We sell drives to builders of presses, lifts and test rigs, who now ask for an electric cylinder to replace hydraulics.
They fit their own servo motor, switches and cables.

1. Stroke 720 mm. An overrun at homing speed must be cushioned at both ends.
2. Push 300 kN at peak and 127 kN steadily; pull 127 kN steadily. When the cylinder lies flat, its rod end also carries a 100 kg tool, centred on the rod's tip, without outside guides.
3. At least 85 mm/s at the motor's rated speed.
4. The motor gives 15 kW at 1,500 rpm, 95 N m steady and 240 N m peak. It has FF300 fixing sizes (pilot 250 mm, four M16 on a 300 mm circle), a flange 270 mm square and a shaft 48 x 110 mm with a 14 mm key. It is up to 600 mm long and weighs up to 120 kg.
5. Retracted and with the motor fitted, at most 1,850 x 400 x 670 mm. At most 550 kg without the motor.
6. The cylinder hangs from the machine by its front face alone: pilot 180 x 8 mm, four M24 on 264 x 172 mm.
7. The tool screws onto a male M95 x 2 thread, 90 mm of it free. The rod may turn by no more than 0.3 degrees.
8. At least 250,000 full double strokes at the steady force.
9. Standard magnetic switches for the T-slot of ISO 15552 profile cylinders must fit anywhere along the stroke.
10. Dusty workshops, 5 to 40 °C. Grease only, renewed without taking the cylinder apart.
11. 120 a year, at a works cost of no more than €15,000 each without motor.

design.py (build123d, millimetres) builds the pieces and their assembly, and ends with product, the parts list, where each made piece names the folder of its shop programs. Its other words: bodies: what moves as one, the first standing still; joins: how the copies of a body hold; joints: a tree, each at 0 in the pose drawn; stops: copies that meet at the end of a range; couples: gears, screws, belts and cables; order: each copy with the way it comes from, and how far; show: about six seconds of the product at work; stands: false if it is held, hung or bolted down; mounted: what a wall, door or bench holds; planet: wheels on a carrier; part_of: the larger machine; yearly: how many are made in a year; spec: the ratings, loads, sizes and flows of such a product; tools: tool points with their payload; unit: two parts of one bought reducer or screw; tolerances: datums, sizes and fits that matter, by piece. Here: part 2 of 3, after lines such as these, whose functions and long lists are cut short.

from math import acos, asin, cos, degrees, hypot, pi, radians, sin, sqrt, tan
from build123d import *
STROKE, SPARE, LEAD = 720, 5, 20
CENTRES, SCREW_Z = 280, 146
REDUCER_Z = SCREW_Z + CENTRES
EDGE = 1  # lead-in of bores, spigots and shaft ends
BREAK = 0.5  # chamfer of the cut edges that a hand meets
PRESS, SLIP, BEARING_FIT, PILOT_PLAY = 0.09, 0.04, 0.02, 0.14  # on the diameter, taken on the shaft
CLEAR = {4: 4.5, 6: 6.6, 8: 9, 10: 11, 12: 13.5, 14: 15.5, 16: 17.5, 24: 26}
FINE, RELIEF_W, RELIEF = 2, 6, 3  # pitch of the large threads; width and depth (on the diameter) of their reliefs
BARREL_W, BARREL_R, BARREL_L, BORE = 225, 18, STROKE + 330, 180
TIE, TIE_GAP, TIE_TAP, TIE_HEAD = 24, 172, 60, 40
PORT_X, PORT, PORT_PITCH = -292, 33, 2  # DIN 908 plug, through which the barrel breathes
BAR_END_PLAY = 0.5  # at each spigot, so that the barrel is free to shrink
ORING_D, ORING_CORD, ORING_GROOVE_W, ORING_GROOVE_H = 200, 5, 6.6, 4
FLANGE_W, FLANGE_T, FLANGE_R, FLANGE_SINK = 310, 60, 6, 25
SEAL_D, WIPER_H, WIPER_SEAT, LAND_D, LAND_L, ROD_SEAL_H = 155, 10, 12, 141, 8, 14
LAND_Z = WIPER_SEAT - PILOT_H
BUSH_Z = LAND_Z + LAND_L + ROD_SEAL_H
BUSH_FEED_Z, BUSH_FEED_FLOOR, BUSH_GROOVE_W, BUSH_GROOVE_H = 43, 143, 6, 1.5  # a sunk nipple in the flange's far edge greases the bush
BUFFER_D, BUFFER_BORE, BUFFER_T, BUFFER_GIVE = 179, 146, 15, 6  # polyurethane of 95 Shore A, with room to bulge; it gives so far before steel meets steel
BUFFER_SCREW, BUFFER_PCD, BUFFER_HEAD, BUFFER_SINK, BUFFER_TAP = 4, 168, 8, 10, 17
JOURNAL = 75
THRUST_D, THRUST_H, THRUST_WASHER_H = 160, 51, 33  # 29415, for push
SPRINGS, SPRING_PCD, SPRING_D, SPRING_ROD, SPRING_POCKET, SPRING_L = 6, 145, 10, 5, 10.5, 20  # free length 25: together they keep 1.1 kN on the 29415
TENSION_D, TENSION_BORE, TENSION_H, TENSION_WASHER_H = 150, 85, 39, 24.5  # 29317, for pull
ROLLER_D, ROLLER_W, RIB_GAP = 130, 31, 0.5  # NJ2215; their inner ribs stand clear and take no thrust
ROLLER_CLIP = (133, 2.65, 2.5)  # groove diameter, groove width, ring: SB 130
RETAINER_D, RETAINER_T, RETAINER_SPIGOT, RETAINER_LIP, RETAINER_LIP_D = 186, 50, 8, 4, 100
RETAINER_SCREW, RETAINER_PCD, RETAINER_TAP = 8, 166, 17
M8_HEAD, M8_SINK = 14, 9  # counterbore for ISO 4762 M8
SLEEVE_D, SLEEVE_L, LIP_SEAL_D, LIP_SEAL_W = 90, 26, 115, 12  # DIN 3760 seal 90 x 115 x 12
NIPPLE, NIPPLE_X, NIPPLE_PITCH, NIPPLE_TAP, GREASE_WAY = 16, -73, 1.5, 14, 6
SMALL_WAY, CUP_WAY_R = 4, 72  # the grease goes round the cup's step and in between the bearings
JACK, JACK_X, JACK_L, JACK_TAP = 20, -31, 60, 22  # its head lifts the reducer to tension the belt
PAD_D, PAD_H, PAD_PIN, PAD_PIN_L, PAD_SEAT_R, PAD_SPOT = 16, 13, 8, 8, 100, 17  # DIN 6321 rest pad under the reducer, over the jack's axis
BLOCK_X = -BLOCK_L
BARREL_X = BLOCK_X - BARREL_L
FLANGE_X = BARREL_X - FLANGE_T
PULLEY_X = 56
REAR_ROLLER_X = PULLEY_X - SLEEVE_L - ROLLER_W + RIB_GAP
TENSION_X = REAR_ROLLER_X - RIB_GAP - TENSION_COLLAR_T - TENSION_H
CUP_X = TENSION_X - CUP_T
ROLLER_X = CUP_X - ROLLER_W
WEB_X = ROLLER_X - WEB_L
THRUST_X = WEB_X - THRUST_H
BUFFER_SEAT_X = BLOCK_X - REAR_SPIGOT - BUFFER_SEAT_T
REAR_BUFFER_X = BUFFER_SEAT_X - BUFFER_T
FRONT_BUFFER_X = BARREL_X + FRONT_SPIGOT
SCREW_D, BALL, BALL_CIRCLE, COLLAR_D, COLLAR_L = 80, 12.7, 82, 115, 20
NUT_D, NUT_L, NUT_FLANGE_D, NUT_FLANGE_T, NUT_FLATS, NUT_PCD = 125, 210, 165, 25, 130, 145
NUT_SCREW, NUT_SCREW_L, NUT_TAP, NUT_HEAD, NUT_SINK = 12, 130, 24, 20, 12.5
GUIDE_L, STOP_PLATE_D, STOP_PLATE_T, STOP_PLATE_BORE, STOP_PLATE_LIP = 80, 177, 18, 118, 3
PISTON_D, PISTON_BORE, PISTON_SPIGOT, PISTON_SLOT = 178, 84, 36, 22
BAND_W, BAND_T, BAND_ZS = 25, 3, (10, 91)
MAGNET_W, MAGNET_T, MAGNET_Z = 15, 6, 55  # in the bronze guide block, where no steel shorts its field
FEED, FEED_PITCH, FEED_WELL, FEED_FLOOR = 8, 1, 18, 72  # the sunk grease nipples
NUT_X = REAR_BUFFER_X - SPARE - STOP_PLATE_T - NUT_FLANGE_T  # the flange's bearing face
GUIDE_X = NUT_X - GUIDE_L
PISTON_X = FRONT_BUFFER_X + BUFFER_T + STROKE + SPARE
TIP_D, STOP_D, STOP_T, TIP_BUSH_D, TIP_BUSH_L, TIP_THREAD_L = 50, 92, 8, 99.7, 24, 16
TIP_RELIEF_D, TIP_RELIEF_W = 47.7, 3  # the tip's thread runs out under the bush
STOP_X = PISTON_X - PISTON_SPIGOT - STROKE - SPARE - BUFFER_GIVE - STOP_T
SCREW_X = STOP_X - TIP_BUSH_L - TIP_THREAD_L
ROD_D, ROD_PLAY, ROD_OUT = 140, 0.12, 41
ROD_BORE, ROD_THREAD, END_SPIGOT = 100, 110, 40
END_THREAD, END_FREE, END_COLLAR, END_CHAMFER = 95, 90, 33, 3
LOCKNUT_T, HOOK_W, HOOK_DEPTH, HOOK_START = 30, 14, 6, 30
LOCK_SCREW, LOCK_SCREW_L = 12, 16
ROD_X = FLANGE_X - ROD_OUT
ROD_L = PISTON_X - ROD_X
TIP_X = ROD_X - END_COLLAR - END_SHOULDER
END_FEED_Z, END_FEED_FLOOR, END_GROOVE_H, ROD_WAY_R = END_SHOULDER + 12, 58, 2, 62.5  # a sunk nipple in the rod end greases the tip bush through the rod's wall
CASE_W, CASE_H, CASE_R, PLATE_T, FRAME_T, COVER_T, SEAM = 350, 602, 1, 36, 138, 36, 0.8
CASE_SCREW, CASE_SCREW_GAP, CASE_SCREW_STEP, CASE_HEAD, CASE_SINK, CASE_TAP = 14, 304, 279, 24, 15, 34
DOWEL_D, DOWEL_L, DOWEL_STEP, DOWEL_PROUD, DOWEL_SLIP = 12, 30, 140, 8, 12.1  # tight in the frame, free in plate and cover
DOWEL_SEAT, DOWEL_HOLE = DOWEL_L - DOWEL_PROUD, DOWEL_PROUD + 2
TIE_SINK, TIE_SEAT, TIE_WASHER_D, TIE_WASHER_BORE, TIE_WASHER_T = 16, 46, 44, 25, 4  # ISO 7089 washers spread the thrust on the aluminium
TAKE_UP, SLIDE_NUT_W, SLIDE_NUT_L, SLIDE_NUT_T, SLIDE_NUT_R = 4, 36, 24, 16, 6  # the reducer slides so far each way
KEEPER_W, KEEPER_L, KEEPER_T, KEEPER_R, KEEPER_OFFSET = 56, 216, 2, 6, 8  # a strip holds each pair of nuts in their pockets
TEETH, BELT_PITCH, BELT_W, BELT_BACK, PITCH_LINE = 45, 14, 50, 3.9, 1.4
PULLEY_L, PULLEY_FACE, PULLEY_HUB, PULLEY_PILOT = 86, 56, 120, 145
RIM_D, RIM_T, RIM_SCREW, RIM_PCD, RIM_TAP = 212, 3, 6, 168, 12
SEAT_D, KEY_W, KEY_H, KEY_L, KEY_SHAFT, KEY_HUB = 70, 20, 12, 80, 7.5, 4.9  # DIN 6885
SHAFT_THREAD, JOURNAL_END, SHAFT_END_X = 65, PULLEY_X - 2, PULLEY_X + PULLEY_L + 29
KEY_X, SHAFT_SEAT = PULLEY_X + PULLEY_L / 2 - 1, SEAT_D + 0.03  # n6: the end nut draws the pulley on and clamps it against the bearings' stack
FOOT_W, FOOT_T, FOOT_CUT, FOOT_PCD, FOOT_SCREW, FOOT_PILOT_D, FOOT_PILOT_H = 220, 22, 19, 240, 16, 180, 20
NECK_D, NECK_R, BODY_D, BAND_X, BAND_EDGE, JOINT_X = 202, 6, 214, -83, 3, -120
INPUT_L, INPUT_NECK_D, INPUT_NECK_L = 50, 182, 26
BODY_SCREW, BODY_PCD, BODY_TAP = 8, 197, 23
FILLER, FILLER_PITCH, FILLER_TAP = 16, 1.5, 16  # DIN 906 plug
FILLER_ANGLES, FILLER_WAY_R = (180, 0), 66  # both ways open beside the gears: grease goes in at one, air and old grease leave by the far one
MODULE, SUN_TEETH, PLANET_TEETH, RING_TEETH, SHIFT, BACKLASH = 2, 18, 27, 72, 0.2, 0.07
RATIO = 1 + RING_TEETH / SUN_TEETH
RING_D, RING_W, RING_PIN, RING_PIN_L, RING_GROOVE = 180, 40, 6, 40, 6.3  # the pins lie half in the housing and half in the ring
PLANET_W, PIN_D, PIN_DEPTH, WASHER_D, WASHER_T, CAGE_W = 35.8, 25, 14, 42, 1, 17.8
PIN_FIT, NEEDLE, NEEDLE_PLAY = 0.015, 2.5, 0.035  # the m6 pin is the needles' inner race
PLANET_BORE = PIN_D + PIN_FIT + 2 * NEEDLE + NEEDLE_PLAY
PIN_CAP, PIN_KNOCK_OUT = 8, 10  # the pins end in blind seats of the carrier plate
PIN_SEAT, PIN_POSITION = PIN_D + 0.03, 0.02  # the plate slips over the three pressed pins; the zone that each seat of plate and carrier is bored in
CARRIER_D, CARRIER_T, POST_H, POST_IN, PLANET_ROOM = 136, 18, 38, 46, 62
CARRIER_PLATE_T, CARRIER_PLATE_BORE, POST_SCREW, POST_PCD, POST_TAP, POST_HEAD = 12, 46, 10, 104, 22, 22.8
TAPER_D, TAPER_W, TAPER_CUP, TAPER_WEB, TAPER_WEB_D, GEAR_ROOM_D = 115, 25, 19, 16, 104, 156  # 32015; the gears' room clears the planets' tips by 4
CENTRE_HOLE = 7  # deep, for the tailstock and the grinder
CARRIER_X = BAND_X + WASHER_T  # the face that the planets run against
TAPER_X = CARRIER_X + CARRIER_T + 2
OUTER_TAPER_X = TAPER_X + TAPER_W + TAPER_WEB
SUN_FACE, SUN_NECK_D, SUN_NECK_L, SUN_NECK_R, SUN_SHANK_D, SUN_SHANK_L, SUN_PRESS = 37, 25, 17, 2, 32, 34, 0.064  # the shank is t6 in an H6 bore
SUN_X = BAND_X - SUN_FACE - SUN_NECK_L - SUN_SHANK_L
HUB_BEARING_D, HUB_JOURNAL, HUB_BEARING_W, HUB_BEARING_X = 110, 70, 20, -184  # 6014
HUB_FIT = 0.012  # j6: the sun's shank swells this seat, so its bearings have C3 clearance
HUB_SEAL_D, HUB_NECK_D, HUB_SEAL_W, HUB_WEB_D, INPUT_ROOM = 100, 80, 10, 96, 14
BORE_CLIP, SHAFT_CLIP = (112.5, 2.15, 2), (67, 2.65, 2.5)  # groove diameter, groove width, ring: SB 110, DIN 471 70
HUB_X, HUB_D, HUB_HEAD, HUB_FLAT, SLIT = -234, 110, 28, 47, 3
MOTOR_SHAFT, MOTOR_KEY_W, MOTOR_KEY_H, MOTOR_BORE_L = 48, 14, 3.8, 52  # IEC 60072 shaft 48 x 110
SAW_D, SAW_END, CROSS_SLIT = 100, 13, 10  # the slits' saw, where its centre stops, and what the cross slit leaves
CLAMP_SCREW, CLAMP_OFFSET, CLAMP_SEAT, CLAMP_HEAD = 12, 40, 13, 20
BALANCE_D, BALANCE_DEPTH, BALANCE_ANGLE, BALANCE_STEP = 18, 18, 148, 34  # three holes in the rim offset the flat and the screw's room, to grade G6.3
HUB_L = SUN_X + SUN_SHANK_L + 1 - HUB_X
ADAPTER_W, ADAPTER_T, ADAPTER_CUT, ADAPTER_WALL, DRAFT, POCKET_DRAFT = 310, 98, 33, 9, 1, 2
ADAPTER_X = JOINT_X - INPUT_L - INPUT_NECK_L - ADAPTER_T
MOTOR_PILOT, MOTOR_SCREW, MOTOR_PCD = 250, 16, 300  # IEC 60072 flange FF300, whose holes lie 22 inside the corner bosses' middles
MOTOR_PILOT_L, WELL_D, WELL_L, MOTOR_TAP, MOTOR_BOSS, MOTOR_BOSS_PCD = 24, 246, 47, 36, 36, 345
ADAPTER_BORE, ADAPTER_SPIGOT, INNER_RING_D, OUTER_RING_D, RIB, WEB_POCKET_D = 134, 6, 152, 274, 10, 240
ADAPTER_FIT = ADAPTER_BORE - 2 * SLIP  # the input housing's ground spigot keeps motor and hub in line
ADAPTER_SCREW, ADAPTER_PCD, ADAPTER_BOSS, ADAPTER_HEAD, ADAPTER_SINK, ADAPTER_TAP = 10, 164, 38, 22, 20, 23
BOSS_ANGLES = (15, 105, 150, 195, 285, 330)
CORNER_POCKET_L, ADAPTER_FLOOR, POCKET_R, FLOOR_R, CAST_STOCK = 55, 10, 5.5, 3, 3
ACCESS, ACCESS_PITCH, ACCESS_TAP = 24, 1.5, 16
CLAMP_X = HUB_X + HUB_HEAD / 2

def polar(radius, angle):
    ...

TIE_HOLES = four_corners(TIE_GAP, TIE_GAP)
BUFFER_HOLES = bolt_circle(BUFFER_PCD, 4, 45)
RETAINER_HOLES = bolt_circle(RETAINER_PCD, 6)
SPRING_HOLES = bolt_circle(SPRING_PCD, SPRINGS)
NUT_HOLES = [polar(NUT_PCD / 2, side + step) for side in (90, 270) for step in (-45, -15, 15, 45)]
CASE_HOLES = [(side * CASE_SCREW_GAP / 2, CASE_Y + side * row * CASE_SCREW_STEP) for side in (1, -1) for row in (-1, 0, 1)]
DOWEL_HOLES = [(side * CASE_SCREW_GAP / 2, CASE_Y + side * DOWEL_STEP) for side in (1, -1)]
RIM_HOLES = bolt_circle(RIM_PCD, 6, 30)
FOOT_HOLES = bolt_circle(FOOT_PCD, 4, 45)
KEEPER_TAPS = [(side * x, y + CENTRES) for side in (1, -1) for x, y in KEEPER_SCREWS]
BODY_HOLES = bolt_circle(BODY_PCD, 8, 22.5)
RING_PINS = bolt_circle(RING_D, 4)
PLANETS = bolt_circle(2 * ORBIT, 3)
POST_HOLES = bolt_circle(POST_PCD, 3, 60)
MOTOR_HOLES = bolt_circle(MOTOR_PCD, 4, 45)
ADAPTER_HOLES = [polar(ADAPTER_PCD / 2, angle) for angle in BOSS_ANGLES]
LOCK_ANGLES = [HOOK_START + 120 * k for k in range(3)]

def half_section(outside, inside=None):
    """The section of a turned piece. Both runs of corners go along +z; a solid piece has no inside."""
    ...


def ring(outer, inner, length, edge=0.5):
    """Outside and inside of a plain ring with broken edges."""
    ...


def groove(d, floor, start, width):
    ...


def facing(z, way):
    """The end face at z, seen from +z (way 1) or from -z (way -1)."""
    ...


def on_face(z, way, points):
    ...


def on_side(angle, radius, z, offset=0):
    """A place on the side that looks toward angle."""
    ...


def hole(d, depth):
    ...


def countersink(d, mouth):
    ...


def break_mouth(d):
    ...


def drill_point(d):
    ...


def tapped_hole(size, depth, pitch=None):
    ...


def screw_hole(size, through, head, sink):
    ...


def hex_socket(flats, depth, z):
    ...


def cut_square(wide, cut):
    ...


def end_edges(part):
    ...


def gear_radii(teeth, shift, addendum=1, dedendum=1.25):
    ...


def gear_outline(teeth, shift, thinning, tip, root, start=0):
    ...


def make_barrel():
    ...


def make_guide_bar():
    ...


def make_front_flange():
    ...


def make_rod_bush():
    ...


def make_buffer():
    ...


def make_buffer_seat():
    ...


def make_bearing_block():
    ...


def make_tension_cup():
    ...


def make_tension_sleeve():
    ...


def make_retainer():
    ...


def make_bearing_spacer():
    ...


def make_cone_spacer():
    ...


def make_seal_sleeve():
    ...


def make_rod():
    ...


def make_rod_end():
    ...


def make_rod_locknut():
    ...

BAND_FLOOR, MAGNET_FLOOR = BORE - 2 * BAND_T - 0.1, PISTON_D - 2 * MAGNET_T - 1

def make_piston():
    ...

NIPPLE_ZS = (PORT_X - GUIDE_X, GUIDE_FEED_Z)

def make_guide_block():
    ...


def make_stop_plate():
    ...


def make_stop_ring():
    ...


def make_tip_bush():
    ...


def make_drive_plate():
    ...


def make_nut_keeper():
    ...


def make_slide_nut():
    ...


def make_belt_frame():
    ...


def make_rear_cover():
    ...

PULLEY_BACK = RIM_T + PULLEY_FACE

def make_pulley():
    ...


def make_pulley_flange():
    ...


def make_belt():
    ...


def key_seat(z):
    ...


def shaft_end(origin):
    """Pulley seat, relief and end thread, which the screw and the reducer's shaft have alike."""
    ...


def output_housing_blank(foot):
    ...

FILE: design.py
def make_output_housing():
    with BuildPart() as housing:
        extrude(Pos(0, 0, -FOOT_T) * cut_square(FOOT_W, FOOT_CUT), FOOT_T, taper=DRAFT)
        hole(GEAR_ROOM_D, FOOT_T)
        revolve(half_section(*output_housing_blank(BODY_D)))
        with BuildSketch(Plane.XZ), Locations((NECK_D / 2, -FOOT_T)):
            Rectangle(NECK_R, NECK_R, align=(Align.MIN, Align.MAX))
            with Locations((NECK_R, -NECK_R)):
                Circle(NECK_R, mode=Mode.SUBTRACT)
        revolve()
        with Locations(*on_face(0, 1, FOOT_HOLES)):
            hole(CLEAR[FOOT_SCREW], FOOT_T)
        with Locations(*on_face(JOINT_X, -1, BODY_HOLES)):
            tapped_hole(BODY_SCREW, BODY_TAP)
        with Locations(*on_face(JOINT_X, -1, RING_PINS)):
            hole(RING_PIN, RING_PIN_L)
        with Locations(on_side(270, PAD_SEAT_R + PAD_H, JACK_X)):
            hole(PAD_SPOT, PAD_H)
            hole(PAD_PIN, PAD_H + PAD_PIN_L + 1)
    return housing.part


RING_PROUD = RING_W + JOINT_X - BAND_X  # it stands out of the output housing and centres the input housing
RING_ROOT, RING_TIP = gear_radii(RING_TEETH, -SHIFT, 1.25, 0.8)
RING_BLANK = ([(RING_D + PRESS, 0, 0.5), (RING_D + PRESS, RING_W, EDGE)], [(2 * RING_TIP, 0), (2 * RING_TIP, RING_W)])


def make_ring_gear():
    with BuildPart() as gear:
        revolve(half_section(RING_BLANK[0]))
        extrude(gear_outline(RING_TEETH, -SHIFT, -BACKLASH, RING_ROOT, RING_TIP), RING_W, dir=(0, 0, 1), mode=Mode.SUBTRACT)
        with Locations(*on_face(0, -1, RING_PINS)):
            hole(RING_GROOVE, RING_W)
    return gear.part


PLANET_TIP, PLANET_ROOT = gear_radii(PLANET_TEETH, -SHIFT)
PLANET_BLANK = ([(2 * PLANET_TIP, 0), (2 * PLANET_TIP, PLANET_W)], [(PLANET_BORE, 0, 0.5), (PLANET_BORE, PLANET_W, 0.5)])


def make_planet():
    with BuildPart() as planet:
        extrude(gear_outline(PLANET_TEETH, -SHIFT, BACKLASH, PLANET_TIP, PLANET_ROOT), PLANET_W, dir=(0, 0, 1))
        with Locations(facing(0, -1), facing(PLANET_W, 1)):
            hole(PLANET_BORE, PLANET_W)
            countersink(PLANET_BORE, PLANET_BORE + 1)
    return planet.part


SUN_TIP, SUN_ROOT = gear_radii(SUN_TEETH, SHIFT)
SUN_TEETH_Z = SUN_SHANK_L + SUN_NECK_L
SUN_SHANK = [(SUN_SHANK_D + SUN_PRESS, 0, EDGE), (SUN_SHANK_D + SUN_PRESS, SUN_SHANK_L), (SUN_NECK_D, SUN_SHANK_L), (SUN_NECK_D, SUN_TEETH_Z)]


def make_sun():
    with BuildPart() as sun:
        revolve(half_section(SUN_SHANK))
        extrude(Pos(0, 0, SUN_TEETH_Z) * gear_outline(SUN_TEETH, SHIFT, BACKLASH, SUN_TIP, SUN_ROOT), SUN_FACE, dir=(0, 0, 1))
        fillet([edge for edge in sun.edges().filter_by(GeomType.CIRCLE) if abs(2 * edge.radius - SUN_NECK_D) < 0.01 and edge.is_closed], SUN_NECK_R)
    return sun.part


CARRIER = ([(CARRIER_D, -POST_H, 0.5), (CARRIER_D, CARRIER_T, EDGE), (SLEEVE_D, CARRIER_T), (SLEEVE_D, TAPER_X - CARRIER_X), (JOURNAL + BEARING_FIT, TAPER_X - CARRIER_X),
            *shaft_end(CARRIER_X)], None)


def make_carrier():
    with BuildPart() as carrier:
        revolve(half_section(*CARRIER))
        with Locations(*on_face(-POST_H, -1, PLANETS)):
            hole(PLANET_ROOM, POST_H)
            hole(PIN_D, POST_H + PIN_DEPTH)
        with Locations(facing(-POST_H, -1)):
            hole(POST_IN, POST_H)
        with Locations(*on_face(-POST_H, -1, POST_HOLES)):
            tapped_hole(POST_SCREW, POST_TAP)
        key_seat(KEY_X - CARRIER_X)
        with Locations(facing(SHAFT_END_X - CARRIER_X, 1)):
            Cone(0, CENTRE_HOLE * tan(radians(30)), CENTRE_HOLE, align=(Align.CENTER, Align.CENTER, Align.MAX), mode=Mode.SUBTRACT)
    return carrier.part


CARRIER_PLATE = ring(CARRIER_D, CARRIER_PLATE_BORE, CARRIER_PLATE_T)


def make_carrier_plate():
    with BuildPart() as plate:
        revolve(half_section(*CARRIER_PLATE))
        with Locations(*on_face(CARRIER_PLATE_T, 1, PLANETS)):
            hole(PIN_SEAT, PIN_CAP)
            hole(PIN_KNOCK_OUT, CARRIER_PLATE_T)
        with Locations(*on_face(0, -1, POST_HOLES)):
            hole(CLEAR[POST_SCREW], CARRIER_PLATE_T)
            countersink(CLEAR[POST_SCREW], POST_HEAD)
    return plate.part


INPUT_FACE = -INPUT_L - INPUT_NECK_L
INPUT_NOSE = INPUT_FACE - ADAPTER_SPIGOT
INPUT_BEARING_Z = HUB_BEARING_X - JOINT_X
HUB_FEED_Z, HUB_FEED_ANGLE, HUB_FEED_SPOT, HUB_FEED_SEAT = INPUT_BEARING_Z - 3, 45, 12, INPUT_NECK_D / 2 - 0.5  # its nipple fills the room between seal and bearings
FILLER_Z, FILLER_WAYS = -INPUT_L - INPUT_NECK_L / 2, [polar(FILLER_WAY_R, angle) for angle in FILLER_ANGLES]
RECESS_D, RECESS_L = RING_D + PRESS + SLIP, RING_PROUD + 0.2  # the housings close on each other and leave the ring free
INPUT_HOUSING = ([(ADAPTER_FIT, INPUT_NOSE, EDGE), (ADAPTER_FIT, INPUT_FACE), (INPUT_NECK_D, INPUT_FACE, 0.5), (INPUT_NECK_D, -INPUT_L),
                  (BODY_D, -INPUT_L, 0.5), (BODY_D, 0, 0.5)],
                 [(HUB_SEAL_D, INPUT_NOSE, 0.5), (HUB_SEAL_D, INPUT_NOSE + HUB_SEAL_W), (HUB_WEB_D, INPUT_NOSE + HUB_SEAL_W), (HUB_WEB_D, INPUT_BEARING_Z),
                  (HUB_BEARING_D, INPUT_BEARING_Z), *groove(HUB_BEARING_D, BORE_CLIP[0], INPUT_BEARING_Z + 2 * HUB_BEARING_W, BORE_CLIP[1]),
                  (HUB_BEARING_D, -INPUT_ROOM, EDGE), (GEAR_ROOM_D, -INPUT_ROOM), (GEAR_ROOM_D, -RECESS_L),
                  (RECESS_D, -RECESS_L), (RECESS_D, 0, 0.5)])


def make_input_housing():
    with BuildPart() as housing:
        revolve(half_section(*INPUT_HOUSING))
        with Locations(*on_face(-INPUT_L, -1, BODY_HOLES)):
            screw_hole(BODY_SCREW, INPUT_L, M8_HEAD, M8_SINK)
        with Locations(*on_face(INPUT_FACE, -1, ADAPTER_HOLES)):
            tapped_hole(ADAPTER_SCREW, ADAPTER_TAP)
        with Locations(*[on_side(angle, INPUT_NECK_D / 2, FILLER_Z) for angle in FILLER_ANGLES]):
            tapped_hole(FILLER, FILLER_TAP, FILLER_PITCH)
            hole(GREASE_WAY, INPUT_NECK_D / 2 - FILLER_WAY_R)
        with Locations(*on_face(-INPUT_ROOM, 1, FILLER_WAYS)):
            hole(GREASE_WAY, GREASE_WAY / 2 - INPUT_ROOM - FILLER_Z)
        with Locations(on_side(HUB_FEED_ANGLE, INPUT_NECK_D / 2, HUB_FEED_Z)):
            hole(HUB_FEED_SPOT, INPUT_NECK_D / 2 - HUB_FEED_SEAT)
            tapped_hole(FEED, FEED, FEED_PITCH)
            hole(SMALL_WAY, (INPUT_NECK_D - HUB_NECK_D) / 2)
    return housing.part


HUB_BEARING_Z, HUB_SEAT = HUB_BEARING_X - HUB_X, HUB_JOURNAL + HUB_FIT
HUB_OUTSIDE = [(HUB_D, 0, EDGE), (HUB_D, HUB_HEAD), (HUB_NECK_D, HUB_HEAD), (HUB_NECK_D, HUB_BEARING_Z, EDGE), (HUB_SEAT, HUB_BEARING_Z),
               *groove(HUB_SEAT, SHAFT_CLIP[0], HUB_BEARING_Z + 2 * HUB_BEARING_W, SHAFT_CLIP[1]), (HUB_SEAT, HUB_L, EDGE)]
CHIP_ROOM_W, CHIP_ROOM_D = 6, MOTOR_SHAFT + 10  # the keyway's tool runs out here
HUB_INSIDE = [(MOTOR_SHAFT, 0, EDGE), *groove(MOTOR_SHAFT, CHIP_ROOM_D, MOTOR_BORE_L - CHIP_ROOM_W, CHIP_ROOM_W)[:3], (0, MOTOR_BORE_L),
              (0, SUN_X - HUB_X), (SUN_SHANK_D, SUN_X - HUB_X), (SUN_SHANK_D, HUB_L, 0.5)]
SAW_Z = HUB_HEAD + SLIT - 1 - SAW_D / 2  # the height of the saw's centre
BALANCE_HOLES = [on_side(BALANCE_ANGLE + k * BALANCE_STEP, HUB_D / 2, HUB_HEAD / 2) for k in (-1, 0, 1)]


def make_clamp_hub():
    with BuildPart() as hub:
        revolve(half_section(HUB_OUTSIDE, HUB_INSIDE[:5] + [(0, HUB_L)]))
        with Locations(facing(HUB_L, 1)):
            hole(SUN_SHANK_D, HUB_L + HUB_X - SUN_X)
            countersink(SUN_SHANK_D, SUN_SHANK_D + 1)
        Box(MOTOR_KEY_W, MOTOR_SHAFT / 2 + MOTOR_KEY_H, MOTOR_BORE_L - CHIP_ROOM_W, align=(Align.CENTER, Align.MAX, Align.MIN), mode=Mode.SUBTRACT)
        with Locations((0, -HUB_FLAT)):
            Box(HUB_D, HUB_D, HUB_HEAD, align=(Align.CENTER, Align.MAX, Align.MIN), mode=Mode.SUBTRACT)
        with BuildSketch(Plane.XZ), Locations((SAW_END + HUB_D / 2, SAW_Z)):
            SlotCenterToCenter(HUB_D, SAW_D)
        extrude(amount=SLIT / 2, both=True, mode=Mode.SUBTRACT)
        with Locations((CROSS_SLIT, 0, HUB_HEAD)):
            Box(HUB_D, HUB_D, SLIT, align=(Align.MIN, Align.CENTER, Align.MIN), mode=Mode.SUBTRACT)
        with BuildSketch(Plane.XZ.offset(-CLAMP_SEAT)), Locations((CLAMP_OFFSET + CLAMP_HEAD / 2, HUB_HEAD / 2)):
            SlotCenterToCenter(CLAMP_HEAD, CLAMP_HEAD)
        extrude(amount=-HUB_D / 2, mode=Mode.SUBTRACT)
        with Locations(on_side(90, HUB_D / 2, HUB_HEAD / 2, -CLAMP_OFFSET)):
            hole(CLAMP_SCREW, HUB_D)
            hole(CLEAR[CLAMP_SCREW], HUB_D / 2)
        with Locations(*BALANCE_HOLES):
            hole(BALANCE_D, BALANCE_DEPTH)
            with Locations((0, 0, -BALANCE_DEPTH)):
                drill_point(BALANCE_D)
    return hub.part


def corner_pockets():
    narrowing = 2 * ADAPTER_T * tan(radians(DRAFT))
    with BuildSketch() as pockets:
        add(cut_square(ADAPTER_W - narrowing - 2 * ADAPTER_WALL, ADAPTER_CUT - 4))
        Circle(OUTER_RING_D / 2, mode=Mode.SUBTRACT)
        for angle in (45, 135):
            Rectangle(2 * ADAPTER_W, RIB, rotation=angle, mode=Mode.SUBTRACT)
        for angle in (0, 90):
            Rectangle(2 * ADAPTER_W, 6 * RIB, rotation=angle, mode=Mode.SUBTRACT)
        with PolarLocations((MOTOR_PCD + MOTOR_BOSS_PCD) / 4, 4, 45):
            SlotCenterToCenter((MOTOR_BOSS_PCD - MOTOR_PCD) / 2, MOTOR_BOSS, mode=Mode.SUBTRACT)
    with BuildSketch() as rounded:
        for face in pockets.faces():
            add(face.outer_wire().offset_2d(-POCKET_R).offset_2d(POCKET_R))
            make_face()
    return rounded.sketch


def web_pockets():
    with BuildSketch() as pockets:
        Circle(WEB_POCKET_D / 2)
        Circle(INNER_RING_D / 2, mode=Mode.SUBTRACT)
        with Locations(*ADAPTER_HOLES):
            Circle(ADAPTER_BOSS / 2, mode=Mode.SUBTRACT)
        with Locations(*[Rot(0, 0, angle) for angle in BOSS_ANGLES]):
            Rectangle(ADAPTER_W, RIB, align=(Align.MIN, Align.CENTER), mode=Mode.SUBTRACT)
        fillet(pockets.vertices(), POCKET_R)
    return pockets.sketch


def cast_pockets(outline, mouth, floor):
    with BuildPart() as pockets:
        extrude(Pos(0, 0, mouth - CAST_STOCK) * outline, floor - mouth + CAST_STOCK, dir=(0, 0, 1), taper=POCKET_DRAFT)
        fillet(pockets.edges().group_by(Axis.Z)[-1], FLOOR_R)
    return pockets.part


def make_adapter_casting():
    """The body with its pockets, and with stock on both faces."""
    with BuildPart() as casting:
        extrude(Pos(0, 0, ADAPTER_T + CAST_STOCK) * cut_square(ADAPTER_W, ADAPTER_CUT), ADAPTER_T + 2 * CAST_STOCK, dir=(0, 0, -1), taper=DRAFT)
        add(cast_pockets(corner_pockets(), 0, CORNER_POCKET_L), mode=Mode.SUBTRACT)
        add(cast_pockets(web_pockets(), WELL_L, ADAPTER_T - ADAPTER_FLOOR), mode=Mode.SUBTRACT)
    return casting.part


def make_motor_adapter():
    with BuildPart() as adapter:
        add(make_adapter_casting())
        Box(2 * ADAPTER_W, 2 * ADAPTER_W, ADAPTER_T, align=(Align.CENTER, Align.CENTER, Align.MIN), mode=Mode.INTERSECT)
        chamfer(end_edges(adapter), BREAK)
        with Locations(facing(0, -1)):
            hole(MOTOR_PILOT, MOTOR_PILOT_L)
            countersink(MOTOR_PILOT, MOTOR_PILOT + 2 * EDGE)
            hole(WELL_D, WELL_L)
            hole(ADAPTER_BORE, ADAPTER_T)
        with Locations(facing(MOTOR_PILOT_L, -1)):
            break_mouth(WELL_D)
        web = adapter.faces().filter_by(Plane.XY).sort_by_distance((0, 0, WELL_L))[0]
        chamfer(web.edges() - web.outer_wire().edges(), BREAK)
        with Locations(facing(ADAPTER_T, 1)):
            countersink(ADAPTER_BORE, ADAPTER_BORE + 2 * EDGE)
        with Locations(*on_face(0, -1, MOTOR_HOLES)):
            tapped_hole(MOTOR_SCREW, MOTOR_TAP)
        with Locations(*on_face(WELL_L, -1, ADAPTER_HOLES)):
            screw_hole(ADAPTER_SCREW, ADAPTER_T, ADAPTER_HEAD, ADAPTER_SINK)
            break_mouth(ADAPTER_HEAD)
        with Locations(on_side(90, ADAPTER_W / 2, CLAMP_X - ADAPTER_X, -CLAMP_OFFSET)):
            hole(ACCESS, ACCESS_TAP)
            countersink(ACCESS, ACCESS + 2 * EDGE)
            hole(ACCESS - ACCESS_PITCH, ADAPTER_W / 2 - CLAMP_OFFSET)
    return adapter.part


# ---------------------------------------------------------------- bought: ball screw and bearings
def ball_track():
    """One right-hand turn of the balls' track."""
    with BuildPart() as track:
        with BuildLine() as path:
            Helix(LEAD, LEAD, BALL_CIRCLE / 2)
        with BuildSketch(Plane.XZ), Locations((BALL_CIRCLE / 2, 0)):
            Circle(0.51 * BALL)
        sweep(path=path.line, is_frenet=True)
    return track.part


def make_ball_screw():
    start, collar = STOP_X + STOP_T - SCREW_X, THRUST_X - COLLAR_L - SCREW_X
    with BuildPart() as screw:
        revolve(half_section([(TIP_D, 0, 1.5), *groove(TIP_D, TIP_RELIEF_D, TIP_THREAD_L, TIP_RELIEF_W)[:3],
                              (TIP_D - SLIP, TIP_THREAD_L + TIP_RELIEF_W), (TIP_D - SLIP, start), (SCREW_D, start, EDGE),
                              (SCREW_D, collar), (COLLAR_D, collar, EDGE), (COLLAR_D, collar + COLLAR_L, EDGE),
                              (JOURNAL + BEARING_FIT, collar + COLLAR_L), *shaft_end(SCREW_X)]))
        with Locations(*[(0, 0, start + LEAD * (k - 0.5)) for k in range(int((collar - start) / LEAD))]):
            add(ball_track(), mode=Mode.SUBTRACT)
        key_seat(KEY_X - SCREW_X)
    return screw.part


def make_ball_nut():
    with BuildPart() as nut:
        revolve(half_section([(NUT_D - SLIP, NUT_FLANGE_T - NUT_L, EDGE), (NUT_D - SLIP, 0), (NUT_FLANGE_D, 0, EDGE), (NUT_FLANGE_D, NUT_FLANGE_T, EDGE)],
                             [(SCREW_D + 0.1, NUT_FLANGE_T - NUT_L, EDGE), (SCREW_D + 0.1, NUT_FLANGE_T, EDGE)]))
        Box(NUT_FLATS, NUT_FLANGE_D, 2 * NUT_L, mode=Mode.INTERSECT)
        with Locations(*on_face(NUT_FLANGE_T, 1, NUT_HOLES)):
            hole(CLEAR[NUT_SCREW], NUT_FLANGE_T)
        with Locations(on_side(270, NUT_D / 2, PORT_X - NUT_X)):
            hole(GREASE_WAY, NUT_D / 2)
    return nut.part


def rollers(count, radius, z, lean, d, length):
    with PolarLocations(radius, count), Locations(Pos(0, 0, z) * Rot(0, lean, 0)):
        Cylinder(d / 2, length)


def make_thrust_shaft_washer():
    with BuildPart() as washer:
        revolve(half_section([(140, 0, 2), (140, 15), (124, 11), (88, 29), (88, THRUST_WASHER_H)], [(JOURNAL, 0, 2), (JOURNAL, THRUST_WASHER_H)]))
        rollers(14, 59.5, 26.5, -45, 19, 22)
    return washer.part


def make_thrust_housing_washer():
    with BuildPart() as washer:
        revolve(half_section([(THRUST_D, 23.5), (THRUST_D, THRUST_H, 2)], [(152, 23.5), (109, 45), (109, THRUST_H)]))
    return washer.part


def make_tension_shaft_washer():
    with BuildPart() as washer:
        revolve(half_section([(129, 0, 1.5), (129, 14), (123, 11), (96, TENSION_WASHER_H)], [(TENSION_BORE, 0, 1.5), (TENSION_BORE, TENSION_WASHER_H)]))
        rollers(20, 59.5, 22.5, -45, 14.1, 18)
    return washer.part


def make_tension_housing_washer():
    with BuildPart() as washer:
        revolve(half_section([(TENSION_D, 20), (TENSION_D, TENSION_H, 1.5)], [(144, 20), (111, 36.5), (111, TENSION_H)]))
    return washer.part


def make_roller_inner_ring():
    with BuildPart() as inner:
        revolve(half_section([(88.5, 0), (88.5, 26), (94.5, 26), (94.5, ROLLER_W)], [(JOURNAL, 0, 1.5), (JOURNAL, ROLLER_W, 1.5)]))
    return inner.part


def make_roller_outer_ring():
    with BuildPart() as outer:
        revolve(half_section([(ROLLER_D, 0, 1.5), (ROLLER_D, ROLLER_W, 1.5)], [(111, 0), *groove(111, 116.5, 5, 21), (111, ROLLER_W)]))
        rollers(17, 51.3, ROLLER_W / 2, 0, 14.05, 20.9)
    return outer.part


def make_taper_cone():
    with BuildPart() as cone:
        revolve(half_section([(97, 0), (97, 5), (92, 5.7), (83, 22.5), (85, TAPER_W)], [(JOURNAL, 0, 1.5), (JOURNAL, TAPER_W)]))
        rollers(24, 47.7, 15.2, -15, 8.2, 16)
    return cone.part


def make_taper_cup():
    with BuildPart() as cup:
        revolve(half_section([(TAPER_D, TAPER_W - TAPER_CUP), (TAPER_D, TAPER_W, 1.5)], [(108.9, TAPER_W - TAPER_CUP), (98.7, TAPER_W)]))
    return cup.part


def make_ball_inner_ring():
    with BuildPart() as inner:
        revolve(half_section(*ring(83, HUB_JOURNAL, HUB_BEARING_W, EDGE)))
        with Locations((0, 0, HUB_BEARING_W / 2)), PolarLocations(45, 14):
            Sphere(5.95)
    return inner.part


def make_ball_outer_ring():
    with BuildPart() as outer:
        revolve(half_section(*ring(HUB_BEARING_D, 97, HUB_BEARING_W, EDGE)))
        with Locations((0, 0, HUB_BEARING_W / 2)):
            Torus(45, 6, mode=Mode.SUBTRACT)
    return outer.part


def make_plain_ring(outer, inner, length):
    with BuildPart() as part:
        revolve(half_section([(outer, 0), (outer, length)], [(inner, 0), (inner, length)]))
    return part.part


# ---------------------------------------------------------------- bought: seals, tape, magnets
def make_lip_seal(outer, shaft, width):
    """Its open side, which faces the grease, is at z = 0."""
    wall = (outer - shaft) / 4
    with BuildPart() as seal:
        revolve(half_section([(shaft + wall, 1), (shaft + 1.4 * wall, width - 2.5), (outer - wall, width - 2.5), (outer - wall, 0), (outer, 0), (outer, width, 0.5)],
                             [(shaft + 1, 1), (shaft - 0.4, 3), (shaft + 1.5, width / 2), (shaft + 1.5, width)]))
    return seal.part


def make_o_ring():
    with BuildPart() as o_ring:
        Torus((ORING_D + ORING_CORD) / 2, ORING_CORD / 2)
    return o_ring.part


def make_half_ring(floor, thick, width):
    """A length of tape that lies in its groove between the two slots."""
    with BuildPart() as half:
        with BuildSketch():
            Circle(floor / 2 + thick)
            Circle(floor / 2, mode=Mode.SUBTRACT)
            with Locations((0, PISTON_SLOT / 2)):
                Rectangle(2 * BORE, BORE, align=(Align.CENTER, Align.MIN), mode=Mode.INTERSECT)
        extrude(amount=width)
    return half.part


# ---------------------------------------------------------------- bought: fasteners and fittings
CAP_HEADS = {4: (7, 3), 8: (13, 6), 10: (16, 8), 12: (18, 10), 14: (21, 12), 16: (24, 14), 24: (36, 19)}  # ISO 4762: head, key


def make_cap_screw(size, length):
    head, key = CAP_HEADS[size]
    with BuildPart() as screw:
        revolve(half_section([(size, -length, 0.6), (size, 0), (head, 0), (head, size, size / 12)]))
        hex_socket(key, 0.55 * size, size)
    return screw.part


def make_countersunk_screw(size, length):
    with BuildPart() as screw:
        revolve(half_section([(size, -length, EDGE), (size, -0.62 * size), (2.24 * size, 0)]))
        hex_socket(0.6 * size, 0.44 * size, 0)
    return screw.part


def make_button_screw(length):
    with BuildPart() as screw:
        revolve(half_section([(RIM_SCREW, -length, 0.6), (RIM_SCREW, 0), (10.5, 0), (10.5, 0.5), (8.5, 2), (4.8, 3.3)]))
        hex_socket(4, 2, 3.3)
    return screw.part


def make_set_screw(size, length):
    with BuildPart() as screw:
        revolve(half_section([(size, -length, 0.6), (size, 0)]))
        hex_socket(size / 2, 0.4 * length, 0)
    return screw.part


def hexagon(flats, height, z=0):
    """A hexagon with turned corners."""
    corners = flats / cos(radians(30))
    with BuildPart() as head:
        with BuildSketch(Plane.XY.offset(z)):
            RegularPolygon(corners / 2, 6)
        extrude(amount=height)
        revolve(half_section([(corners + 0.2, z, (corners - flats) / 2), (corners + 0.2, z + height, (corners - flats) / 2)]), mode=Mode.INTERSECT)
    return head.part


JACK_FLATS, JACK_HEAD, JACK_NUT = 30, 12.5, 18


def make_jack_bolt():
    with BuildPart() as bolt:
        add(hexagon(JACK_FLATS, JACK_HEAD))
        revolve(half_section([(JACK, -JACK_L, 0.6), (JACK, 0)]))
    return bolt.part


def make_jack_nut():
    with BuildPart() as nut:
        add(hexagon(JACK_FLATS, JACK_NUT))
        Hole(JACK / 2)
    return nut.part

def make_rest_pad():
    with BuildPart() as pad:
        revolve(half_section([(PAD_PIN + 0.015, -PAD_PIN_L, 0.5), (PAD_PIN + 0.015, 0), (PAD_D, 0), (PAD_D, PAD_H, 0.5)]))
    return pad.part


SHAFT_NUTS = {50: (70, 14, 6), 65: (95, 28, 8)}  # KMK 10 and KMT 13: diameter, width, hook slot


def make_shaft_nut(thread):
    outer, width, slot = SHAFT_NUTS[thread]
    with BuildPart() as nut:
        revolve(half_section([(outer - 10, 0), (outer, 3), (outer, width, 0.5)], [(thread, 0), (thread, width)]))
        with PolarLocations(outer / 2, 4):
            Box(6, slot, 2 * width, mode=Mode.SUBTRACT)
    return nut.part


def make_circlip(groove_d, free_d, thick):
    with BuildPart() as clip:
        with BuildSketch():
            Circle(max(groove_d, free_d) / 2)
            Circle(min(groove_d, free_d) / 2, mode=Mode.SUBTRACT)
            Rectangle(10, groove_d, align=(Align.CENTER, Align.MIN), mode=Mode.SUBTRACT)
            with GridLocations(18, 0, 2, 1), Locations((0, sqrt(((groove_d + free_d) / 4) ** 2 - 81))):
                Circle(0.15 * abs(groove_d - free_d) / 2 + 0.4, mode=Mode.SUBTRACT)
        extrude(amount=thick)
    return clip.part


def make_dowel(d, length):
    with BuildPart() as dowel:
        revolve(half_section([(d, 0, min(d / 10, 1.2)), (d, length, min(d / 10, 1.2))]))
    return dowel.part


def make_key():
    with BuildPart() as key:
        with BuildSketch():
            SlotOverall(KEY_L, KEY_W)
        extrude(amount=KEY_H)
    return key.part


def make_port_plug():
    with BuildPart() as plug:
        revolve(half_section([(PORT, -16, EDGE), (PORT, 0), (39, 0), (39, 5, EDGE)]))
        hex_socket(17, 9, 5)
        Hole(4)
    return plug.part


def make_grease_nipple(thread, length, flats, high):
    """high: from the seat to the tip."""
    with BuildPart() as nipple:
        add(hexagon(flats, 0.35 * high))
        revolve(half_section([(thread, -length, 0.5), (thread, 0), (0.8 * flats, 0), (0.8 * flats, 0.4 * high), (0.45 * flats, 0.6 * high),
                              (0.45 * flats, 0.68 * high), (0.68 * flats, 0.78 * high), (0.68 * flats, 0.86 * high), (0.4 * flats, high)]))
        with Locations(facing(high, 1)):
            hole(0.2 * flats, 1)
    return nipple.part


# ---------------------------------------------------------------- the product
def along(x, z, turn=0, way=1, spot=(0, 0)):
    """A piece's place at x on the axis at height z; way -1 turns it end for end; spot is across that axis."""
    return Location(Plane((x, spot[0], z + spot[1]), x_dir=(0, 1, 0), z_dir=(way, 0, 0))) * Rot(0, 0, turn)


def on_screw(x, turn=0, way=1):
    return along(x, SCREW_Z, turn, way)


def on_reducer(x, turn=0, way=1):
    return along(x, REDUCER_Z, turn, way)


def spots(x, z, points, way=1):
    return [along(x, z, 0, way, point) for point in points]


AXES = (SCREW_Z, REDUCER_Z)
FRAME_X, COVER_X, BACK_X = PLATE_T, PLATE_T + FRAME_T, PLATE_T + FRAME_T + COVER_T
PLANET_X = CARRIER_X - (POST_H + PLANET_W) / 2
CARRIER_PLATE_X = CARRIER_X - POST_H - CARRIER_PLATE_T
PIN_L = PIN_CAP + POST_H + PIN_DEPTH
TAPER_END_X = OUTER_TAPER_X + TAPER_W
CLIP_X = HUB_BEARING_X + 2 * HUB_BEARING_W

if __name__ == "__main__":
    barrel, guide_bar, front_flange, rod_bush, buffer = make_barrel(), make_guide_bar(), make_front_flange(), make_rod_bush(), make_buffer()
    bearing_block, retainer, bearing_spacer, seal_sleeve = make_bearing_block(), make_retainer(), make_bearing_spacer(), make_seal_sleeve()
    rod, rod_end, rod_locknut, piston, guide_block = make_rod(), make_rod_end(), make_rod_locknut(), make_piston(), make_guide_block()
    stop_ring, tip_bush, pulley, pulley_flange = make_stop_ring(), make_tip_bush(), make_pulley(), make_pulley_flange()
    drive_plate, belt_frame, rear_cover, slide_nut = make_drive_plate(), make_belt_frame(), make_rear_cover(), make_slide_nut()
    output_housing, input_housing, motor_adapter, clamp_hub = make_output_housing(), make_input_housing(), make_motor_adapter(), make_clamp_hub()
    ring_gear, planet, sun, carrier, carrier_plate = make_ring_gear(), make_planet(), make_sun(), make_carrier(), make_carrier_plate()
    buffer_seat, tension_cup, tension_sleeve, cone_spacer = make_buffer_seat(), make_tension_cup(), make_tension_sleeve(), make_cone_spacer()
    stop_plate, nut_keeper = make_stop_plate(), make_nut_keeper()
    roller_inner, roller_outer, taper_cone, taper_cup = make_roller_inner_ring(), make_roller_outer_ring(), make_taper_cone(), make_taper_cup()
    ball_inner, ball_outer, o_ring, key = make_ball_inner_ring(), make_ball_outer_ring(), make_o_ring(), make_key()
    needle_cage, thrust_washer = make_plain_ring(PLANET_BORE, PLANET_BORE - 2 * NEEDLE, CAGE_W), make_plain_ring(WASHER_D, PIN_D + SLIP, WASHER_T)
    shaft_seal = make_lip_seal(LIP_SEAL_D, SLEEVE_D, LIP_SEAL_W)
    band, magnet = make_half_ring(BAND_FLOOR, BAND_T, BAND_W), make_half_ring(MAGNET_FLOOR, MAGNET_T, MAGNET_W)
    pulley_nut, tie_washer = make_shaft_nut(SHAFT_THREAD), make_plain_ring(TIE_WASHER_D, TIE_WASHER_BORE, TIE_WASHER_T)
    spring, small_nipple, filler_plug = make_plain_ring(SPRING_D, SPRING_ROD, SPRING_L), make_grease_nipple(FEED, 5.5, 9, 10), make_set_screw(FILLER, 10)
    flange_screw, tie_screw, foot_screw = make_cap_screw(TIE, 90), make_cap_screw(TIE, 220), make_cap_screw(FOOT_SCREW, 60)
    case_screw, nut_screw, adapter_screw = make_cap_screw(CASE_SCREW, 50), make_cap_screw(NUT_SCREW, NUT_SCREW_L), make_cap_screw(ADAPTER_SCREW, 50)
    body_screw, retainer_screw, buffer_screw = make_cap_screw(BODY_SCREW, 60), make_cap_screw(RETAINER_SCREW, 55), make_cap_screw(BUFFER_SCREW, 20)
    post_screw, rim_screw, lock_screw = make_countersunk_screw(POST_SCREW, 30), make_button_screw(12), make_set_screw(LOCK_SCREW, LOCK_SCREW_L)
    case_dowel, ring_pin, planet_pin = make_dowel(DOWEL_D, DOWEL_L), make_dowel(RING_PIN, RING_PIN_L), make_dowel(PIN_D + PIN_FIT, PIN_L)

    assembly = Compound(children=[
        on_screw(BLOCK_X) * bearing_block,  # Bearing block-1
        on_screw(BARREL_X) * barrel,  # Barrel-1
        *[on_screw(FRONT_BUFFER_X + BAR_END_PLAY, turn) * guide_bar for turn in (0, 180)],  # Guide bar
        on_screw(FLANGE_X) * front_flange,  # Front flange-1
        on_screw(FLANGE_X + BUSH_Z) * rod_bush,  # Rod bush-1
        on_screw(FLANGE_X) * on_side(0, BUSH_FEED_FLOOR, BUSH_FEED_Z) * small_nipple,  # Bush nipple-1
        on_screw(FLANGE_X + BUSH_Z, way=-1) * make_lip_seal(SEAL_D, ROD_D, ROD_SEAL_H),  # Rod seal-1
        on_screw(FLANGE_X + LAND_Z - WIPER_H) * make_lip_seal(SEAL_D, ROD_D, WIPER_H),  # Wiper-1
        on_screw(FRONT_BUFFER_X) * buffer,  # Buffer-1
        on_screw(REAR_BUFFER_X + BUFFER_T, way=-1) * buffer,  # Buffer-2
        on_screw(BUFFER_SEAT_X) * buffer_seat,  # Buffer seat-1
        *[place * buffer_screw for place in spots(FRONT_BUFFER_X + BUFFER_T - BUFFER_SINK, SCREW_Z, BUFFER_HOLES)],  # Buffer screw
        *[place * buffer_screw for place in spots(REAR_BUFFER_X + BUFFER_SINK, SCREW_Z, BUFFER_HOLES, -1)],  # Buffer screw
        *[on_screw(x) * o_ring for x in (BARREL_X - ORING_GROOVE_H / 2, BLOCK_X + ORING_GROOVE_H / 2)],  # O-ring
        *[place * flange_screw for place in spots(FLANGE_X + FLANGE_SINK, SCREW_Z, TIE_HOLES, -1)],  # Flange screw
        *[place * tie_washer for place in spots(PLATE_T - TIE_SINK, SCREW_Z, TIE_HOLES)],  # Tie washer
        *[place * tie_screw for place in spots(PLATE_T - TIE_SINK + TIE_WASHER_T, SCREW_Z, TIE_HOLES)],  # Tie screw
        on_screw(PORT_X) * on_side(270, BARREL_W / 2, 0) * make_port_plug(),  # Port plug-1
        on_screw(NIPPLE_X) * on_side(270, BARREL_W / 2, 0) * make_grease_nipple(NIPPLE, 11, 21, 30),  # Bearing nipple-1

        on_screw(THRUST_X) * make_thrust_shaft_washer(),  # Thrust shaft washer-1
        on_screw(THRUST_X) * make_thrust_housing_washer(),  # Thrust housing washer-1
        *[place * spring for place in spots(WEB_X, SCREW_Z, SPRING_HOLES)],  # Preload spring
        on_screw(THRUST_X + THRUST_WASHER_H) * bearing_spacer,  # Bearing spacer-1
        *[place * roller_inner for place in (on_screw(ROLLER_X + RIB_GAP), on_screw(PULLEY_X - SLEEVE_L, way=-1))],  # Roller inner ring
        *[on_screw(x) * roller_outer for x in (ROLLER_X, REAR_ROLLER_X)],  # Roller outer ring
        on_screw(CUP_X) * tension_cup,  # Tension cup-1
        on_screw(TENSION_X + TENSION_H, way=-1) * make_tension_housing_washer(),  # Tension housing washer-1
        on_screw(TENSION_X + TENSION_H, way=-1) * make_tension_shaft_washer(),  # Tension shaft washer-1
        on_screw(CUP_X + RIB_GAP) * tension_sleeve,  # Tension sleeve-1
        on_screw(REAR_ROLLER_X - ROLLER_CLIP[2]) * make_circlip(ROLLER_CLIP[0], 124, ROLLER_CLIP[2]),  # Roller circlip-1
        on_screw(0) * retainer,  # Retainer-1
        *[place * retainer_screw for place in spots(RETAINER_T - M8_SINK, SCREW_Z, RETAINER_HOLES)],  # Retainer screw
        on_screw(RETAINER_T - RETAINER_LIP - LIP_SEAL_W) * shaft_seal,  # Shaft seal-1
        on_screw(PULLEY_X - SLEEVE_L) * seal_sleeve,  # Seal sleeve-1

        on_screw(SCREW_X) * make_ball_screw(),  # Ball screw-1
        on_screw(NUT_X) * make_ball_nut(),  # Ball nut-1
        on_screw(STOP_X) * stop_ring,  # Stop ring-1
        on_screw(STOP_X - TIP_BUSH_L) * tip_bush,  # Tip bush-1
        on_screw(STOP_X - TIP_BUSH_L, way=-1) * make_shaft_nut(TIP_D),  # Tip nut-1
        on_screw(GUIDE_X) * guide_block,  # Guide block-1
        on_screw(PISTON_X) * piston,  # Piston-1
        on_screw(NUT_X + NUT_FLANGE_T) * stop_plate,  # Stop plate-1
        *[place * nut_screw for place in spots(NUT_X + NUT_FLANGE_T + STOP_PLATE_T - NUT_SINK, SCREW_Z, NUT_HOLES)],  # Nut screw
        *[on_screw(PISTON_X + z, turn) * band for turn in (0, 180) for z in BAND_ZS],  # Guide band
        *[on_screw(GUIDE_X + MAGNET_Z, turn) * magnet for turn in (0, 180)],  # Magnet
        *[on_screw(GUIDE_X) * on_side(270, FEED_FLOOR, z) * small_nipple for z in NIPPLE_ZS],  # Nut nipple
        on_screw(ROD_X) * rod,  # Rod-1
        on_screw(TIP_X) * rod_end,  # Rod end-1
        on_screw(TIP_X) * on_side(0, END_FEED_FLOOR, END_FEED_Z) * small_nipple,  # Rod nipple-1
        on_screw(TIP_X + END_FREE) * rod_locknut,  # Rod locknut-1
        *[on_screw(TIP_X + END_FREE) * on_side(angle, END_THREAD / 2 + LOCK_SCREW_L, LOCKNUT_T / 2) * lock_screw for angle in LOCK_ANGLES],  # Lock screw

        on_screw(0) * drive_plate,  # Drive plate-1
        on_screw(FRAME_X) * belt_frame,  # Belt frame-1
        on_screw(COVER_X) * rear_cover,  # Rear cover-1
        *[place * case_screw for place in spots(CASE_SINK, SCREW_Z, CASE_HOLES, -1) + spots(BACK_X - CASE_SINK, SCREW_Z, CASE_HOLES)],  # Case screw
        *[place * case_dowel for x in (FRAME_X - DOWEL_PROUD, COVER_X - DOWEL_SEAT) for place in spots(x, SCREW_Z, DOWEL_HOLES)],  # Case dowel

        *[along(PULLEY_X, z) * pulley for z in AXES],  # Pulley
        *[along(PULLEY_X + x, z) * pulley_flange for z in AXES for x in (0, PULLEY_BACK)],  # Pulley flange
        *[place * rim_screw for z in AXES for place in spots(PULLEY_X, z, RIM_HOLES, -1) + spots(PULLEY_X + PULLEY_BACK + RIM_T, z, RIM_HOLES)],  # Pulley flange screw
        *[along(KEY_X, z) * on_side(0, SEAT_D / 2 - KEY_SHAFT, 0) * key for z in AXES],  # Key
        *[along(PULLEY_X + PULLEY_L, z) * pulley_nut for z in AXES],  # Pulley nut
        on_screw(PULLEY_X + RIM_T + (PULLEY_FACE - BELT_W) / 2) * make_belt(),  # Belt-1
        on_screw(JACK_X) * on_side(90, CENTRES - PAD_SEAT_R - PAD_H - JACK_HEAD, 0) * make_jack_bolt(),  # Jack bolt-1
        on_screw(JACK_X) * on_side(90, BARREL_W / 2, 0) * Rot(0, 0, 15) * make_jack_nut(),  # Jack nut-1

        on_reducer(0) * output_housing,  # Output housing-1
        on_reducer(JACK_X) * on_side(270, PAD_SEAT_R, 0) * make_rest_pad(),  # Jack pad-1
        *[place * foot_screw for place in spots(-FOOT_T, REDUCER_Z, FOOT_HOLES, -1)],  # Reducer screw
        *[place * slide_nut for place in spots(PLATE_T - SLIDE_NUT_T, REDUCER_Z, FOOT_HOLES)],  # Slide nut
        *[on_reducer(PLATE_T, turn) * nut_keeper for turn in (0, 180)],  # Nut keeper
        *[place * rim_screw for place in spots(PLATE_T + KEEPER_T, SCREW_Z, KEEPER_TAPS)],  # Keeper screw
        on_reducer(BAND_X - RING_W) * ring_gear,  # Ring gear-1
        *[place * ring_pin for place in spots(JOINT_X, REDUCER_Z, RING_PINS)],  # Ring pin
        *[place * taper_cone for place in (on_reducer(TAPER_X), on_reducer(TAPER_END_X, way=-1))],  # Taper cone
        *[place * taper_cup for place in (on_reducer(TAPER_X), on_reducer(TAPER_END_X, way=-1))],  # Taper cup
        on_reducer(TAPER_END_X) * seal_sleeve,  # Seal sleeve-2
        on_reducer(FOOT_PILOT_H - LIP_SEAL_W - EDGE) * shaft_seal,  # Shaft seal-2
        on_reducer(TAPER_END_X + SLEEVE_L) * seal_sleeve,  # Seal sleeve-3
        on_reducer(TAPER_X + TAPER_W) * cone_spacer,  # Cone spacer-1
        on_reducer(CARRIER_X) * carrier,  # Carrier-1
        on_reducer(CARRIER_PLATE_X) * carrier_plate,  # Carrier plate-1
        *[place * post_screw for place in spots(CARRIER_PLATE_X + POST_HEAD / 2 - 1.12 * POST_SCREW, REDUCER_Z, POST_HOLES, -1)],  # Carrier screw
        *[place * planet_pin for place in spots(CARRIER_X + PIN_DEPTH - PIN_L, REDUCER_Z, PLANETS)],  # Planet pin
        *[place * thrust_washer for x in (CARRIER_X - WASHER_T, CARRIER_X - POST_H) for place in spots(x, REDUCER_Z, PLANETS)],  # Planet washer
        *[place * needle_cage for k in (1, 0) for place in spots(PLANET_X + PLANET_W / 2 + (k - 1) * CAGE_W, REDUCER_Z, PLANETS)],  # Needle cage
        *[place * planet for place in spots(PLANET_X, REDUCER_Z, PLANETS)],  # Planet
        on_reducer(SUN_X) * sun,  # Sun-1
        on_reducer(JOINT_X) * input_housing,  # Input housing-1
        *[place * body_screw for place in spots(JOINT_X - INPUT_L + M8_SINK, REDUCER_Z, BODY_HOLES, -1)],  # Housing screw
        *[on_reducer(JOINT_X) * on_side(angle, INPUT_NECK_D / 2 - 0.5, FILLER_Z) * filler_plug for angle in FILLER_ANGLES],  # Filler plug
        on_reducer(JOINT_X) * on_side(HUB_FEED_ANGLE, HUB_FEED_SEAT, HUB_FEED_Z) * small_nipple,  # Hub nipple-1
        *[on_reducer(HUB_BEARING_X + k * HUB_BEARING_W) * ball_inner for k in (0, 1)],  # Hub inner ring
        *[on_reducer(HUB_BEARING_X + k * HUB_BEARING_W) * ball_outer for k in (0, 1)],  # Hub outer ring
        on_reducer(CLIP_X) * make_circlip(BORE_CLIP[0], 104.9, BORE_CLIP[2]),  # Bore circlip-1
        on_reducer(CLIP_X) * make_circlip(SHAFT_CLIP[0], 80, SHAFT_CLIP[2]),  # Shaft circlip-1
        on_reducer(JOINT_X + INPUT_NOSE + HUB_SEAL_W, way=-1) * make_lip_seal(HUB_SEAL_D, HUB_NECK_D, HUB_SEAL_W),  # Hub seal-1
        on_reducer(HUB_X) * clamp_hub,  # Clamp hub-1
        on_reducer(CLAMP_X) * on_side(90, CLAMP_SEAT, 0, -CLAMP_OFFSET) * make_cap_screw(CLAMP_SCREW, 35),  # Clamp screw-1
        on_reducer(ADAPTER_X) * motor_adapter,  # Motor adapter-1
        *[place * adapter_screw for place in spots(ADAPTER_X + WELL_L + ADAPTER_SINK, REDUCER_Z, ADAPTER_HOLES, -1)],  # Adapter screw
        on_reducer(CLAMP_X) * on_side(90, ADAPTER_W / 2 - 2, 0, -CLAMP_OFFSET) * make_set_screw(ACCESS, 12),  # Access plug-1
    ])


def copies(name, first, last=None):
    return [f"{name}-{k}" for k in (range(first, last + 1) if last else range(1, first + 1))]


def made(name, material, finish, **more):
    return {name: {"folder": name.lower().replace(" ", "_"), "material": material, "finish": finish, **more}}


def thread(male, d, pitch, start, end):
    return {"male": male, "d": d, "pitch": pitch, "from": [0, 0, start], "to": [0, 0, end]}


def bought(name, what, finish="steel", material="steel", **more):
    return {name: {"bought": what, "finish": finish, "material": material, **more}}


def standard(name, what, finish="blackened steel"):
    return {name: {"bought": what, "finish": finish}}


def pin_seats(datums, z):
    return {"general": "ISO 2768-mK", "datums": datums, "features": [{"at": [x, y, z], "size": "H7", "position": PIN_POSITION} for x, y in PLANETS]}


def put(names, way, travel, **more):
    return {"put": [names] if isinstance(names, str) else names, "from": way, "travel": travel, **more}


def group(name, first, *steps):
    return {"group": name, "steps": [{"put": [first] if isinstance(first, str) else first}, *steps]}


FRONT, REAR, ABOVE, BELOW, FAR, NEAR = [-1, 0, 0], [1, 0, 0], [0, 0, 1], [0, 0, -1], [0, 1, 0], [0, -1, 0]
BALL_SCREW = "ball screw 80 x 20 C5 with flange nut, 403 kN, ends machined"
THRUST_BEARING, ROLLER_BEARING = "spherical roller thrust bearing 29415, 490 kN", "cylindrical roller bearing NJ2215, 136 kN"
TENSION_BEARING = "spherical roller thrust bearing 29317, 380 kN, 1060 kN static"
TAPER_BEARING, HUB_BEARING = "tapered roller bearing 32015", "ball bearing 6014/C3, open"
BLACK, NICKEL, BLACKENED = "#262628 paint", "nickel", "blackened steel"
POST_FACE = polar((POST_PCD + CARRIER_D) / 4, 60)  # where carrier and plate seat on each other
DEGREES_A_MM = 360 * RATIO / LEAD
PUSH, PEAK_TORQUE = 300000, 240  # newtons at the rod, for newton metres at the clamp hub
PULL = 127000  # newtons: the drive's steady force, on the tension bearing

product = {
    "name": "Folded servo electric cylinder stroke 720, with 5:1 planetary reducer",
    "yearly": 120,
    "pieces": {
        **made("Barrel", "aluminium 6063-T6", "anodised aluminium"),
        **made("Guide bar", "steel C45", "steel"),
        **made("Front flange", "steel C45", NICKEL),
        **made("Rod bush", "phosphor bronze", "bronze"),
        **made("Buffer", "TPU", "yellow plastic"),
        **made("Buffer seat", "structural steel S355", BLACKENED),
        **made("Bearing block", "steel C45", NICKEL),
        **made("Retainer", "steel C45", BLACKENED),
        **made("Bearing spacer", "steel C45", "steel"),
        **made("Tension cup", "alloy steel 42CrMo4", "steel"),
        **made("Tension sleeve", "alloy steel 42CrMo4", "steel"),
        **made("Cone spacer", "steel C45", "steel"),
        **made("Seal sleeve", "bearing steel 100Cr6", "steel"),
        **made("Rod", "steel C45", "chrome", threads=[thread(False, ROD_THREAD, FINE, 0, END_SPIGOT - 2), thread(False, ROD_THREAD, FINE, ROD_L, ROD_L - PISTON_SPIGOT + 2)]),
